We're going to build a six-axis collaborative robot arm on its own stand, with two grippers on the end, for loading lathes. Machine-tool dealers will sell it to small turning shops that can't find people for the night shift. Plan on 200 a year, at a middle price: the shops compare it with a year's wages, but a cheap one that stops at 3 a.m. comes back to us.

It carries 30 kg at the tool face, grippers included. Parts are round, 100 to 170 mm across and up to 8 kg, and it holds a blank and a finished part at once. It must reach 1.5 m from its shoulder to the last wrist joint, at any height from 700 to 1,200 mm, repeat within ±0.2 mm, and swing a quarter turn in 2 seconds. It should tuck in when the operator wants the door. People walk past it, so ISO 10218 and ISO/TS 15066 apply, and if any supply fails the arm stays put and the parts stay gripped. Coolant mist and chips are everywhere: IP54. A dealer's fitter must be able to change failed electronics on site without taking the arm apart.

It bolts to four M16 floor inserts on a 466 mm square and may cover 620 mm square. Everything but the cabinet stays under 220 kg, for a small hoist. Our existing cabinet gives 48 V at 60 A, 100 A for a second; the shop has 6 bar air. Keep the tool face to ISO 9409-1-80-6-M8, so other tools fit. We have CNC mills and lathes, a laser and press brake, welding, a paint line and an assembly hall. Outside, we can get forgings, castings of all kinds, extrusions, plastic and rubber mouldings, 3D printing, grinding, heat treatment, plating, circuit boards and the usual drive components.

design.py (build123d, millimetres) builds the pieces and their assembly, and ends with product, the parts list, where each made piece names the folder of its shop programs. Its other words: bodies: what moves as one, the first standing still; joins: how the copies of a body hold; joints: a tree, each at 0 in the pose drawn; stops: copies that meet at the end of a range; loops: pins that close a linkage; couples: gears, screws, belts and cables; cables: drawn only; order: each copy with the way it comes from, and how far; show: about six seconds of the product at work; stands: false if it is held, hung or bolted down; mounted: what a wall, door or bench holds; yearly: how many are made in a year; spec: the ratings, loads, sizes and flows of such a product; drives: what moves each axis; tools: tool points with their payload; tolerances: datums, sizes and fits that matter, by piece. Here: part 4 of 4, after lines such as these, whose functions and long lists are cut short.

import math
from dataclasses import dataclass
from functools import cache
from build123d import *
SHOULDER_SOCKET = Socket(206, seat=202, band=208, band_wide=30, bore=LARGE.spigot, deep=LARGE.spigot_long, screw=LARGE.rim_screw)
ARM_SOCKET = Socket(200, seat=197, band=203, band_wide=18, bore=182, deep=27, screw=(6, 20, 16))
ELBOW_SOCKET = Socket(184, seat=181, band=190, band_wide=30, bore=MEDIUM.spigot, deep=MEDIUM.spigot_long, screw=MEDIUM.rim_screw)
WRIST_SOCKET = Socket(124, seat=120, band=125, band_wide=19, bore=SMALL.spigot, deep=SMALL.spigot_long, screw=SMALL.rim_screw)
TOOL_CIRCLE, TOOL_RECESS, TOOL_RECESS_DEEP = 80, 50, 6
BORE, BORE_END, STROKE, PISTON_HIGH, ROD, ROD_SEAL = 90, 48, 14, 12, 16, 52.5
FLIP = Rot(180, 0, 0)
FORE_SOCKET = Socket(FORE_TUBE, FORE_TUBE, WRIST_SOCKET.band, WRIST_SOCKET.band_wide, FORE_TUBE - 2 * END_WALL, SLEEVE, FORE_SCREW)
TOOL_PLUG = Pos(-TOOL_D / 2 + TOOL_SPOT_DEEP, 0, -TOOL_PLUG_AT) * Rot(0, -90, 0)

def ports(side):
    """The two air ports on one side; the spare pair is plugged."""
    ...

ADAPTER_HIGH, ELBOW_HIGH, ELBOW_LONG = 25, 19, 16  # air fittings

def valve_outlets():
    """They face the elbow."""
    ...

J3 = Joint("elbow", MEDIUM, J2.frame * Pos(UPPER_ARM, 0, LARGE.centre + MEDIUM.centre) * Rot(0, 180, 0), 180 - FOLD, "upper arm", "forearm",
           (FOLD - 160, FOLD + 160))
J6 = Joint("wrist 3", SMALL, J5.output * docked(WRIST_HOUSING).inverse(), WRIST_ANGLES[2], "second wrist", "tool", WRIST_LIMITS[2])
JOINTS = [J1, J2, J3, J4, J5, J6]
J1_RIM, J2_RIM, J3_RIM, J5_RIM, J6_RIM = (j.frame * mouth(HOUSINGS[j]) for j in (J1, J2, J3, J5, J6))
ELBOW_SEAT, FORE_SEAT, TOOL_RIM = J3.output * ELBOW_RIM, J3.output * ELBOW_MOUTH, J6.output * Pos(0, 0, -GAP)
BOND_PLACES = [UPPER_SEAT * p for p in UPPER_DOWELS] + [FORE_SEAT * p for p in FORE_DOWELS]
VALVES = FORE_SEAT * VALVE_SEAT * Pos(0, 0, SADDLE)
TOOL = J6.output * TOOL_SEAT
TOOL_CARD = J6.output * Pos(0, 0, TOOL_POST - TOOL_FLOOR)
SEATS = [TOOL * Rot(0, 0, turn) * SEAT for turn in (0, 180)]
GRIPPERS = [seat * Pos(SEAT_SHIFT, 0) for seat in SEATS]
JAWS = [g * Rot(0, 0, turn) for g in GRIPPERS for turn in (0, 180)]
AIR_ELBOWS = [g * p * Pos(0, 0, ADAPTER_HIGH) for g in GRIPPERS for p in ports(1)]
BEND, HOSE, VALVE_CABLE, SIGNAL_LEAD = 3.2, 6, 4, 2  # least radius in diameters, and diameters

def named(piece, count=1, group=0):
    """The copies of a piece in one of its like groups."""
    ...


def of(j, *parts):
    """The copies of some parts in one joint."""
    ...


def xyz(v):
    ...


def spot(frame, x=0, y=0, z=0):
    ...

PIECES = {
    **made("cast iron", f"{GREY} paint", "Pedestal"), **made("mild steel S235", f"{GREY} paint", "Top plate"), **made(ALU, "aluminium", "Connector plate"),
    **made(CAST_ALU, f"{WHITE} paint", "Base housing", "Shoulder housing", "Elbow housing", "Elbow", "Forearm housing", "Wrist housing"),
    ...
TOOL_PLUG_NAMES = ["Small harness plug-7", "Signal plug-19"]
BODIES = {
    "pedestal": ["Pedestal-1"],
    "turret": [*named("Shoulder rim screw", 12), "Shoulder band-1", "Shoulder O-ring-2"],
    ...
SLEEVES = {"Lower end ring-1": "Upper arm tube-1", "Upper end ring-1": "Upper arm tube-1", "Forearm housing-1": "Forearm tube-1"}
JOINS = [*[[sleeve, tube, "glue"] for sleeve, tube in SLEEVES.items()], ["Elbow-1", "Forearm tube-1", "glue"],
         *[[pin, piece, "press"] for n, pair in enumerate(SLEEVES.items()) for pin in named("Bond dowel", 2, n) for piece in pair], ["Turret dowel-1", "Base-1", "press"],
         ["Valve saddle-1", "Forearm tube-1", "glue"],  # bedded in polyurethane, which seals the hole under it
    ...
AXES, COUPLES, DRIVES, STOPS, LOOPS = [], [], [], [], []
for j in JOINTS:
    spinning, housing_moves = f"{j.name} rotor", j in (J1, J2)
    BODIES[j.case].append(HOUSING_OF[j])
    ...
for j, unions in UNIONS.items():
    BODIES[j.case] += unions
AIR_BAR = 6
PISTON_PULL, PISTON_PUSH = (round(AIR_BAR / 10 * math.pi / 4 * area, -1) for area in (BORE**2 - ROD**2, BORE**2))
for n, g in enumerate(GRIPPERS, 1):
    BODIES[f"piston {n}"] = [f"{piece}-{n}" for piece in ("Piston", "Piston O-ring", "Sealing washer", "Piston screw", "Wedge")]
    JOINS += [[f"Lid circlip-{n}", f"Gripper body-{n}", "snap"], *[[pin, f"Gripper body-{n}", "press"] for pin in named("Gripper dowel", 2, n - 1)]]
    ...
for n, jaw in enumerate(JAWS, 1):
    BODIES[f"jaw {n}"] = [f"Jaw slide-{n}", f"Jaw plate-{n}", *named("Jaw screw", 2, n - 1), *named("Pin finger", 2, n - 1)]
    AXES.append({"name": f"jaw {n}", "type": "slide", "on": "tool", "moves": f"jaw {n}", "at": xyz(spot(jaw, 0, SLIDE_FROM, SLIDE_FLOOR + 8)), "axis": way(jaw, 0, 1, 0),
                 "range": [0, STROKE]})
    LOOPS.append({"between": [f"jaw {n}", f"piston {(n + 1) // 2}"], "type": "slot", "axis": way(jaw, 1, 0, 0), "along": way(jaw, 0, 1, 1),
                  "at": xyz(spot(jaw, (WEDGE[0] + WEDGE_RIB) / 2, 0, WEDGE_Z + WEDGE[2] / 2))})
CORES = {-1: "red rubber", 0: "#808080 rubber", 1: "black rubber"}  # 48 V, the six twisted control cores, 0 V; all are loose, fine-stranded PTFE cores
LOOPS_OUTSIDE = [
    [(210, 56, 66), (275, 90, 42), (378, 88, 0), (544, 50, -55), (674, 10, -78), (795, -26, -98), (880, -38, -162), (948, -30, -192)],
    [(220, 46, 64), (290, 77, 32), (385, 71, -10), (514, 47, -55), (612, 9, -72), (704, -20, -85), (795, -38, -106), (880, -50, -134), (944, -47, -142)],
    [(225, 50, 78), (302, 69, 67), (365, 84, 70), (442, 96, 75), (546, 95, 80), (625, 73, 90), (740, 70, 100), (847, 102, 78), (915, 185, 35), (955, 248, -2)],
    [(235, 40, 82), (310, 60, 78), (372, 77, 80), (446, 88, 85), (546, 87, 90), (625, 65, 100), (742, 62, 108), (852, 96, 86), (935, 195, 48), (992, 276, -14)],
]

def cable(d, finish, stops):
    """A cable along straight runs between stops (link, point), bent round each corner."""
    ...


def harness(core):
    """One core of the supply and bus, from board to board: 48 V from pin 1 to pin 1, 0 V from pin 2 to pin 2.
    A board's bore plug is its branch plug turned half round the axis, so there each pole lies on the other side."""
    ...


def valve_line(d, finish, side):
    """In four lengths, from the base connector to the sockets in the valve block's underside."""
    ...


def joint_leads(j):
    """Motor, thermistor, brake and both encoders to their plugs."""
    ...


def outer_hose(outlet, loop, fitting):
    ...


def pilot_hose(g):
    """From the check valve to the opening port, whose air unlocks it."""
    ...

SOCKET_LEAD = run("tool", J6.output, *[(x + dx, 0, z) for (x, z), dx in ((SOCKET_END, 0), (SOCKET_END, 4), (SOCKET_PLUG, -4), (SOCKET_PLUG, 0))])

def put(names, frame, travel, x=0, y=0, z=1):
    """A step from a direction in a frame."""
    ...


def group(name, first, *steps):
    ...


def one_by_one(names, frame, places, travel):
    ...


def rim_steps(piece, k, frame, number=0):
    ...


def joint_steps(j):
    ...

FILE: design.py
def gripper_steps(n):
    g, (first, second) = GRIPPERS[n - 1], JAWS[2 * n - 2:2 * n]
    return [
        group(f"piston {n}", f"Piston-{n}", put(f"Piston O-ring-{n}", g, 10, z=-1)),
        group(f"lid {n}", f"Cylinder lid-{n}", put(f"Lid O-ring-{n}", g, 10, z=-1)),
        group(f"slides {n}", f"Wedge-{n}", put(f"Jaw slide-{2 * n - 1}", first, 30, 0, 1, 1), put(f"Jaw slide-{2 * n}", second, 30, 0, 1, 1)),
        group(f"gripper {n}", f"Gripper body-{n}", put(f"Rod O-ring-{n}", g, 60, z=-1), put(f"@piston {n}", g, 80, z=-1), put(f"@slides {n}", g, 40),
              put(f"Sealing washer-{n}", g, 50, z=-1), put(f"Piston screw-{n}", g, 90, z=-1), put(f"@lid {n}", g, 25, z=-1), put(f"Lid circlip-{n}", g, 10, z=-1),
              put(f"Guide cover-{n}", g, 15),
              put(named("Cover screw", 8, n - 1), g, 22), put(named("Gripper dowel", 2, n - 1), g, 10, z=-1), put(named("Port plug", 2, n - 1), g, 18, -1, 0, 0),
              put([f"Check valve-{n}", f"Port extension-{n}"], g, 18, 1, 0, 0), put(named("Air elbow", 2, n - 1), g, 10, 1, 0, 0)),
        put(f"@gripper {n}", g, 15), put(named("Gripper screw", 4, n - 1), g, 120), put(named("Jaw plate", 2, n - 1), g, 5),
        put(named("Jaw screw", 4, n - 1), g, 25), put(named("Pin finger", 4, n - 1), g, 14)]


UPRIGHT = Pos()
BANDS = ["Shoulder band-1", "Arm band-1", *named("Elbow band", 2), "Forearm band-1", "White wrist band-1", *named("Wrist band", 2)]
ORDER = [
    {"put": ["Pedestal-1"]}, put(named("Pedestal washer", 4), UPRIGHT, 10), put(named("Anchor screw", 4), UPRIGHT, 60),
    group("forearm", "Forearm tube-1", put("Elbow-1", FORE_SEAT, 50, z=-1), *rim_steps("Forearm screw", FORE_SOCKET, FORE_SEAT * FLIP),
          put("Forearm housing-1", FORE_SEAT, 50), *one_by_one(named("Bond dowel", 2, 2), UPRIGHT, BOND_PLACES[4:], 15), put("Elbow O-ring-2", ELBOW_SEAT, 30),
          put("Valve saddle-1", VALVES, 10), put("Valve block-1", VALVES, 5), put(named("Valve screw", 2), VALVES, 40)),
    *[step for j in JOINTS for step in joint_steps(j)],
    group("inlet", "Connector plate-1", put("Base connector-1", UPRIGHT, 125), put("Connector nut-1", UPRIGHT, 40, z=-1)),
    group("foot", "Top plate-1", put(named("Base dowel", 2), UPRIGHT, 15), put("Base-1", UPRIGHT, 20), put(named("Base washer", 6), UPRIGHT, 40),
          put(named("Base screw", 6), UPRIGHT, 60), put("Turret dowel-1", UPRIGHT, 40), put("Shoulder O-ring-1", UPRIGHT, 30), put("@base joint", UPRIGHT, 35),
          put(named("Turret screw", 12), UPRIGHT, 85, z=-1), put("Inlet O-ring-1", UPRIGHT, 55, z=-1), put("@inlet", UPRIGHT, 60, z=-1),
          put(named("Connector plate screw", 4), UPRIGHT, 130, z=-1)),
    put("@foot", UPRIGHT, 75), put(named("Pedestal washer", 4, 1), UPRIGHT, 10), put(named("Top plate screw", 4), UPRIGHT, 55),
    put("@shoulder joint", J1_RIM, 35), *rim_steps("Shoulder rim screw", SHOULDER_SOCKET, J1_RIM),
    group("upper arm", "Upper arm tube-1", put("Lower end ring-1", J2_RIM, 50, z=-1), put("Upper end ring-1", J2_RIM, 50),
          *one_by_one(named("Bond dowel", 4), UPRIGHT, BOND_PLACES, 15)),
    put("@upper arm", J2_RIM, 35), *rim_steps("Arm rim screw", ARM_SOCKET, J2_RIM),
    put("@elbow joint", J2_RIM, 35), *rim_steps("Elbow rim screw", ELBOW_SOCKET, J3_RIM),
    put("@wrist 1 joint", J3.output, 35, z=-1), *rim_steps("Elbow rim screw", ELBOW_SOCKET, ELBOW_SEAT, 1),
    put("@wrist 2 joint", J5_RIM, 22, z=-1), *rim_steps("Wrist rim screw", WRIST_SOCKET, J5_RIM),
    put("@wrist 3 joint", J6_RIM, 22, z=-1), *rim_steps("Wrist rim screw", WRIST_SOCKET, J6_RIM, 1),
    group("tool board", "Tool board-1", put(TOOL_PLUG_NAMES, TOOL_CARD, 5)),
    group("tool flange", "Tool flange-1", put(named("Tool board standoff", 4), TOOL_CARD, 65), put("@tool board", TOOL_CARD, 55),
          put(named("Tool board screw", 4), TOOL_CARD, 60), put("Tool socket-1", J6.output * TOOL_PLUG, 15), put("Centring ring-1", TOOL, 10),
          put("Wrist O-ring-3", TOOL_RIM, 20)),
    put("@tool flange", TOOL, 22), *rim_steps("Wrist rim screw", WRIST_SOCKET, TOOL_RIM, 2),
    *[step for j in JOINTS for step in (put(of(j, "gasket"), j.frame, j.size.rim[0]), put(of(j, "cap"), j.frame, j.size.rim[0]), put(of(j, "cap screw"), j.frame, 32))],
    *[{"put": [name], "in_place": "opened"} for name in BANDS],  # each is a closed ring that is stretched and slid over its screws
    group("bracket", "Bracket base-1", put("Tool dowel-1", TOOL, 12, z=-1)),
    put("@bracket", TOOL, 15), put(named("Bracket screw", 6), TOOL, 28), put(named("Seat plate", 2), TOOL, 15), put(named("Seat screw", 4), TOOL, 28, z=-1),
    put("Side plate-1", TOOL, 5, 0, -1, 0), put("Side plate-2", TOOL, 5, 0, 1, 0),
    *[put(named(piece, 3, 2 * n + k), seat, 24, 0, side, 0) for piece in ("Side washer", "Side screw") for n, seat in enumerate(SEATS) for k, side in enumerate((1, -1))],
    *gripper_steps(1), *gripper_steps(2),
]

# ================================================================ the work cycle
AT_REST, OVER_TABLE, AT_TABLE = (0, 0, 0, 0, 0, 0), (11, 35, -19, -9, 13, -15), (11, 43, -23, -7, 25, -20)
AT_DOOR, AT_CHUCK = (-46, 51, 21, -31, 58, -62), (-41, 61, 36, -26, 57, -61)


def pose(angles, seconds, opened=(), turn=0):
    """The six axes, which grippers stand open, and how far the tool is turned over."""
    axes = {j.name: angle + turn * (j is J6) for j, angle in zip(JOINTS, angles)}
    return {"move": {**axes, **{f"gripper {n}": -STROKE * (n in opened) for n in (1, 2)}}, "seconds": seconds}


product = {
    "name": "Six-axis 30 kg collaborative arm with dual gripper",
    "yearly": 200,
    "pieces": PIECES,
    "bodies": BODIES,
    "joins": JOINS,
    "joints": AXES,
    "stops": STOPS,
    "loops": LOOPS,
    "couples": COUPLES,
    "drives": DRIVES,
    "tools": [{"on": "Tool flange-1", "at": xyz(TOOL.position), "payload_kg": 30}],
    # Rails, all from the cabinet by the base connector and from board to board; the connector's shell earths the arm.
    # Drive rail, 48 V 60 A (100 A for a second): the red and black cores, behind the cabinet's fuse and two contactors; from J3's board on behind a fuse of 30 A.
    #   The cabinet's chopper and resistor lie on the arm's side of the contactors and take the braking energy from 51 V; each board has a suppressor diode too.
    # The six grey cores: bus pair, logic supply, stop channels A and B, and their 0 V. The three supplies are 48 V, each fused at 2 A in the cabinet.
    #   Logic: never cut by a stop; 5 V and 3.3 V (controller, encoders, current amplifiers) are made of it on each board, behind a fuse of 0.5 A.
    #   Channel A: the only source of each board's 12 V for the gates.
    #   Channel B: the only source of the brake coils (1.6 A in all, behind a fuse of 0.75 A each); a gate on each board also shuts its drivers and brake switch without it.
    # Tool socket, 24 V 1 A: made on the tool board. Valves, 24 V 0.2 A: by the valve cable. Air, 6 bar: by the inner hose to the valves, by the outer four to the grippers.
    # Each motor: three orange leads from its board's bridge (J1, J2: 45 A rated, 63 A peak; J3: 30 A and 44 A; wrist: 11 A and 15 A), and a white one from its thermistor.
    # Each brake: the black lead to its board's brake switch; a clamp at 100 V ends the coil's current, and the springs bite, within 35 ms.
    # Each encoder: its read head's grey lead to the board's controller, which keeps the zero and counts the whole turns in its flash memory.
    # Light curtains and contact: the drives stop the arm and hold it. Stop button: the drives stop it and the brakes close; 0.5 s after the press, or at once on a fault,
    # the cabinet's safety relay opens both channels and the contactors. Either channel alone takes the torque off, whatever the rail or the firmware does.
    # To free someone, a hold-to-run key gives channel B alone: the bridges stay dead, and the chosen axis's brake is let slip in pulses.
    "cables": [*[section for core in CORES for section in harness(core)], *[lead for j in JOINTS for lead in joint_leads(j)],
               cable(SIGNAL_LEAD, "#808080 rubber", SOCKET_LEAD), *valve_line(HOSE, "blue plastic", 1), *valve_line(VALVE_CABLE, "black rubber", -1),
               *[outer_hose(*ends) for ends in zip(valve_outlets(), LOOPS_OUTSIDE, AIR_ELBOWS)], *[pilot_hose(g) for g in GRIPPERS]],
    "order": ORDER,
    "show": [  # takes a blank from a table, swings to the machine, takes the finished part with the other gripper, turns the tool over and loads the blank
        pose(OVER_TABLE, 0.8, opened=(1, 2)), pose(AT_TABLE, 0.4, opened=(1, 2)), pose(AT_TABLE, 0.3, opened=(2,)),
        pose(AT_DOOR, 1.6, opened=(2,), turn=180), pose(AT_CHUCK, 0.4, opened=(2,), turn=180), pose(AT_CHUCK, 0.3, turn=180), pose(AT_DOOR, 0.4, turn=180),
        pose(AT_DOOR, 1.5), pose(AT_CHUCK, 0.4), pose(AT_CHUCK, 0.3, opened=(1,)), pose(AT_REST, 1.0, opened=(1,))],
    "tolerances": {"together": [[copy.removesuffix("-1") for copy in pair] for pair in SLEEVES.items()]},
    "stands": False,
    "mounted": ["Pedestal-1", *named("Anchor screw", 4)],  # the screws go into threaded sleeves in the foundation, which aren't drawn
    "spec": {"grams": 187000,
             "volts": 48, "ip": 54, "mates": [["Tool flange-1", f"PCD {TOOL_CIRCLE}"], ["Gripper body-1", "G1/8"]],
             "flows": [{"of": "air", "bar": AIR_BAR, "bore": 3, "in": xyz(spot(fitting, 0, ELBOW_LONG - 2, ELBOW_HIGH)), "out": xyz(spot(GRIPPERS[0] * port, z=-inward))}
                       for fitting, port, inward in zip(AIR_ELBOWS, ports(1), (24, 18))],
             "work": [{"drive": f"gripper {n}", "by": "fluid", "out": f"jaw {2 * n}", "travel": STROKE, "newtons": 1000, "rated": PISTON_PULL} for n in (1, 2)],
             "loads": [{"in": f"Gripper body-{n}", "bar": AIR_BAR} for n in (1, 2)]},
}
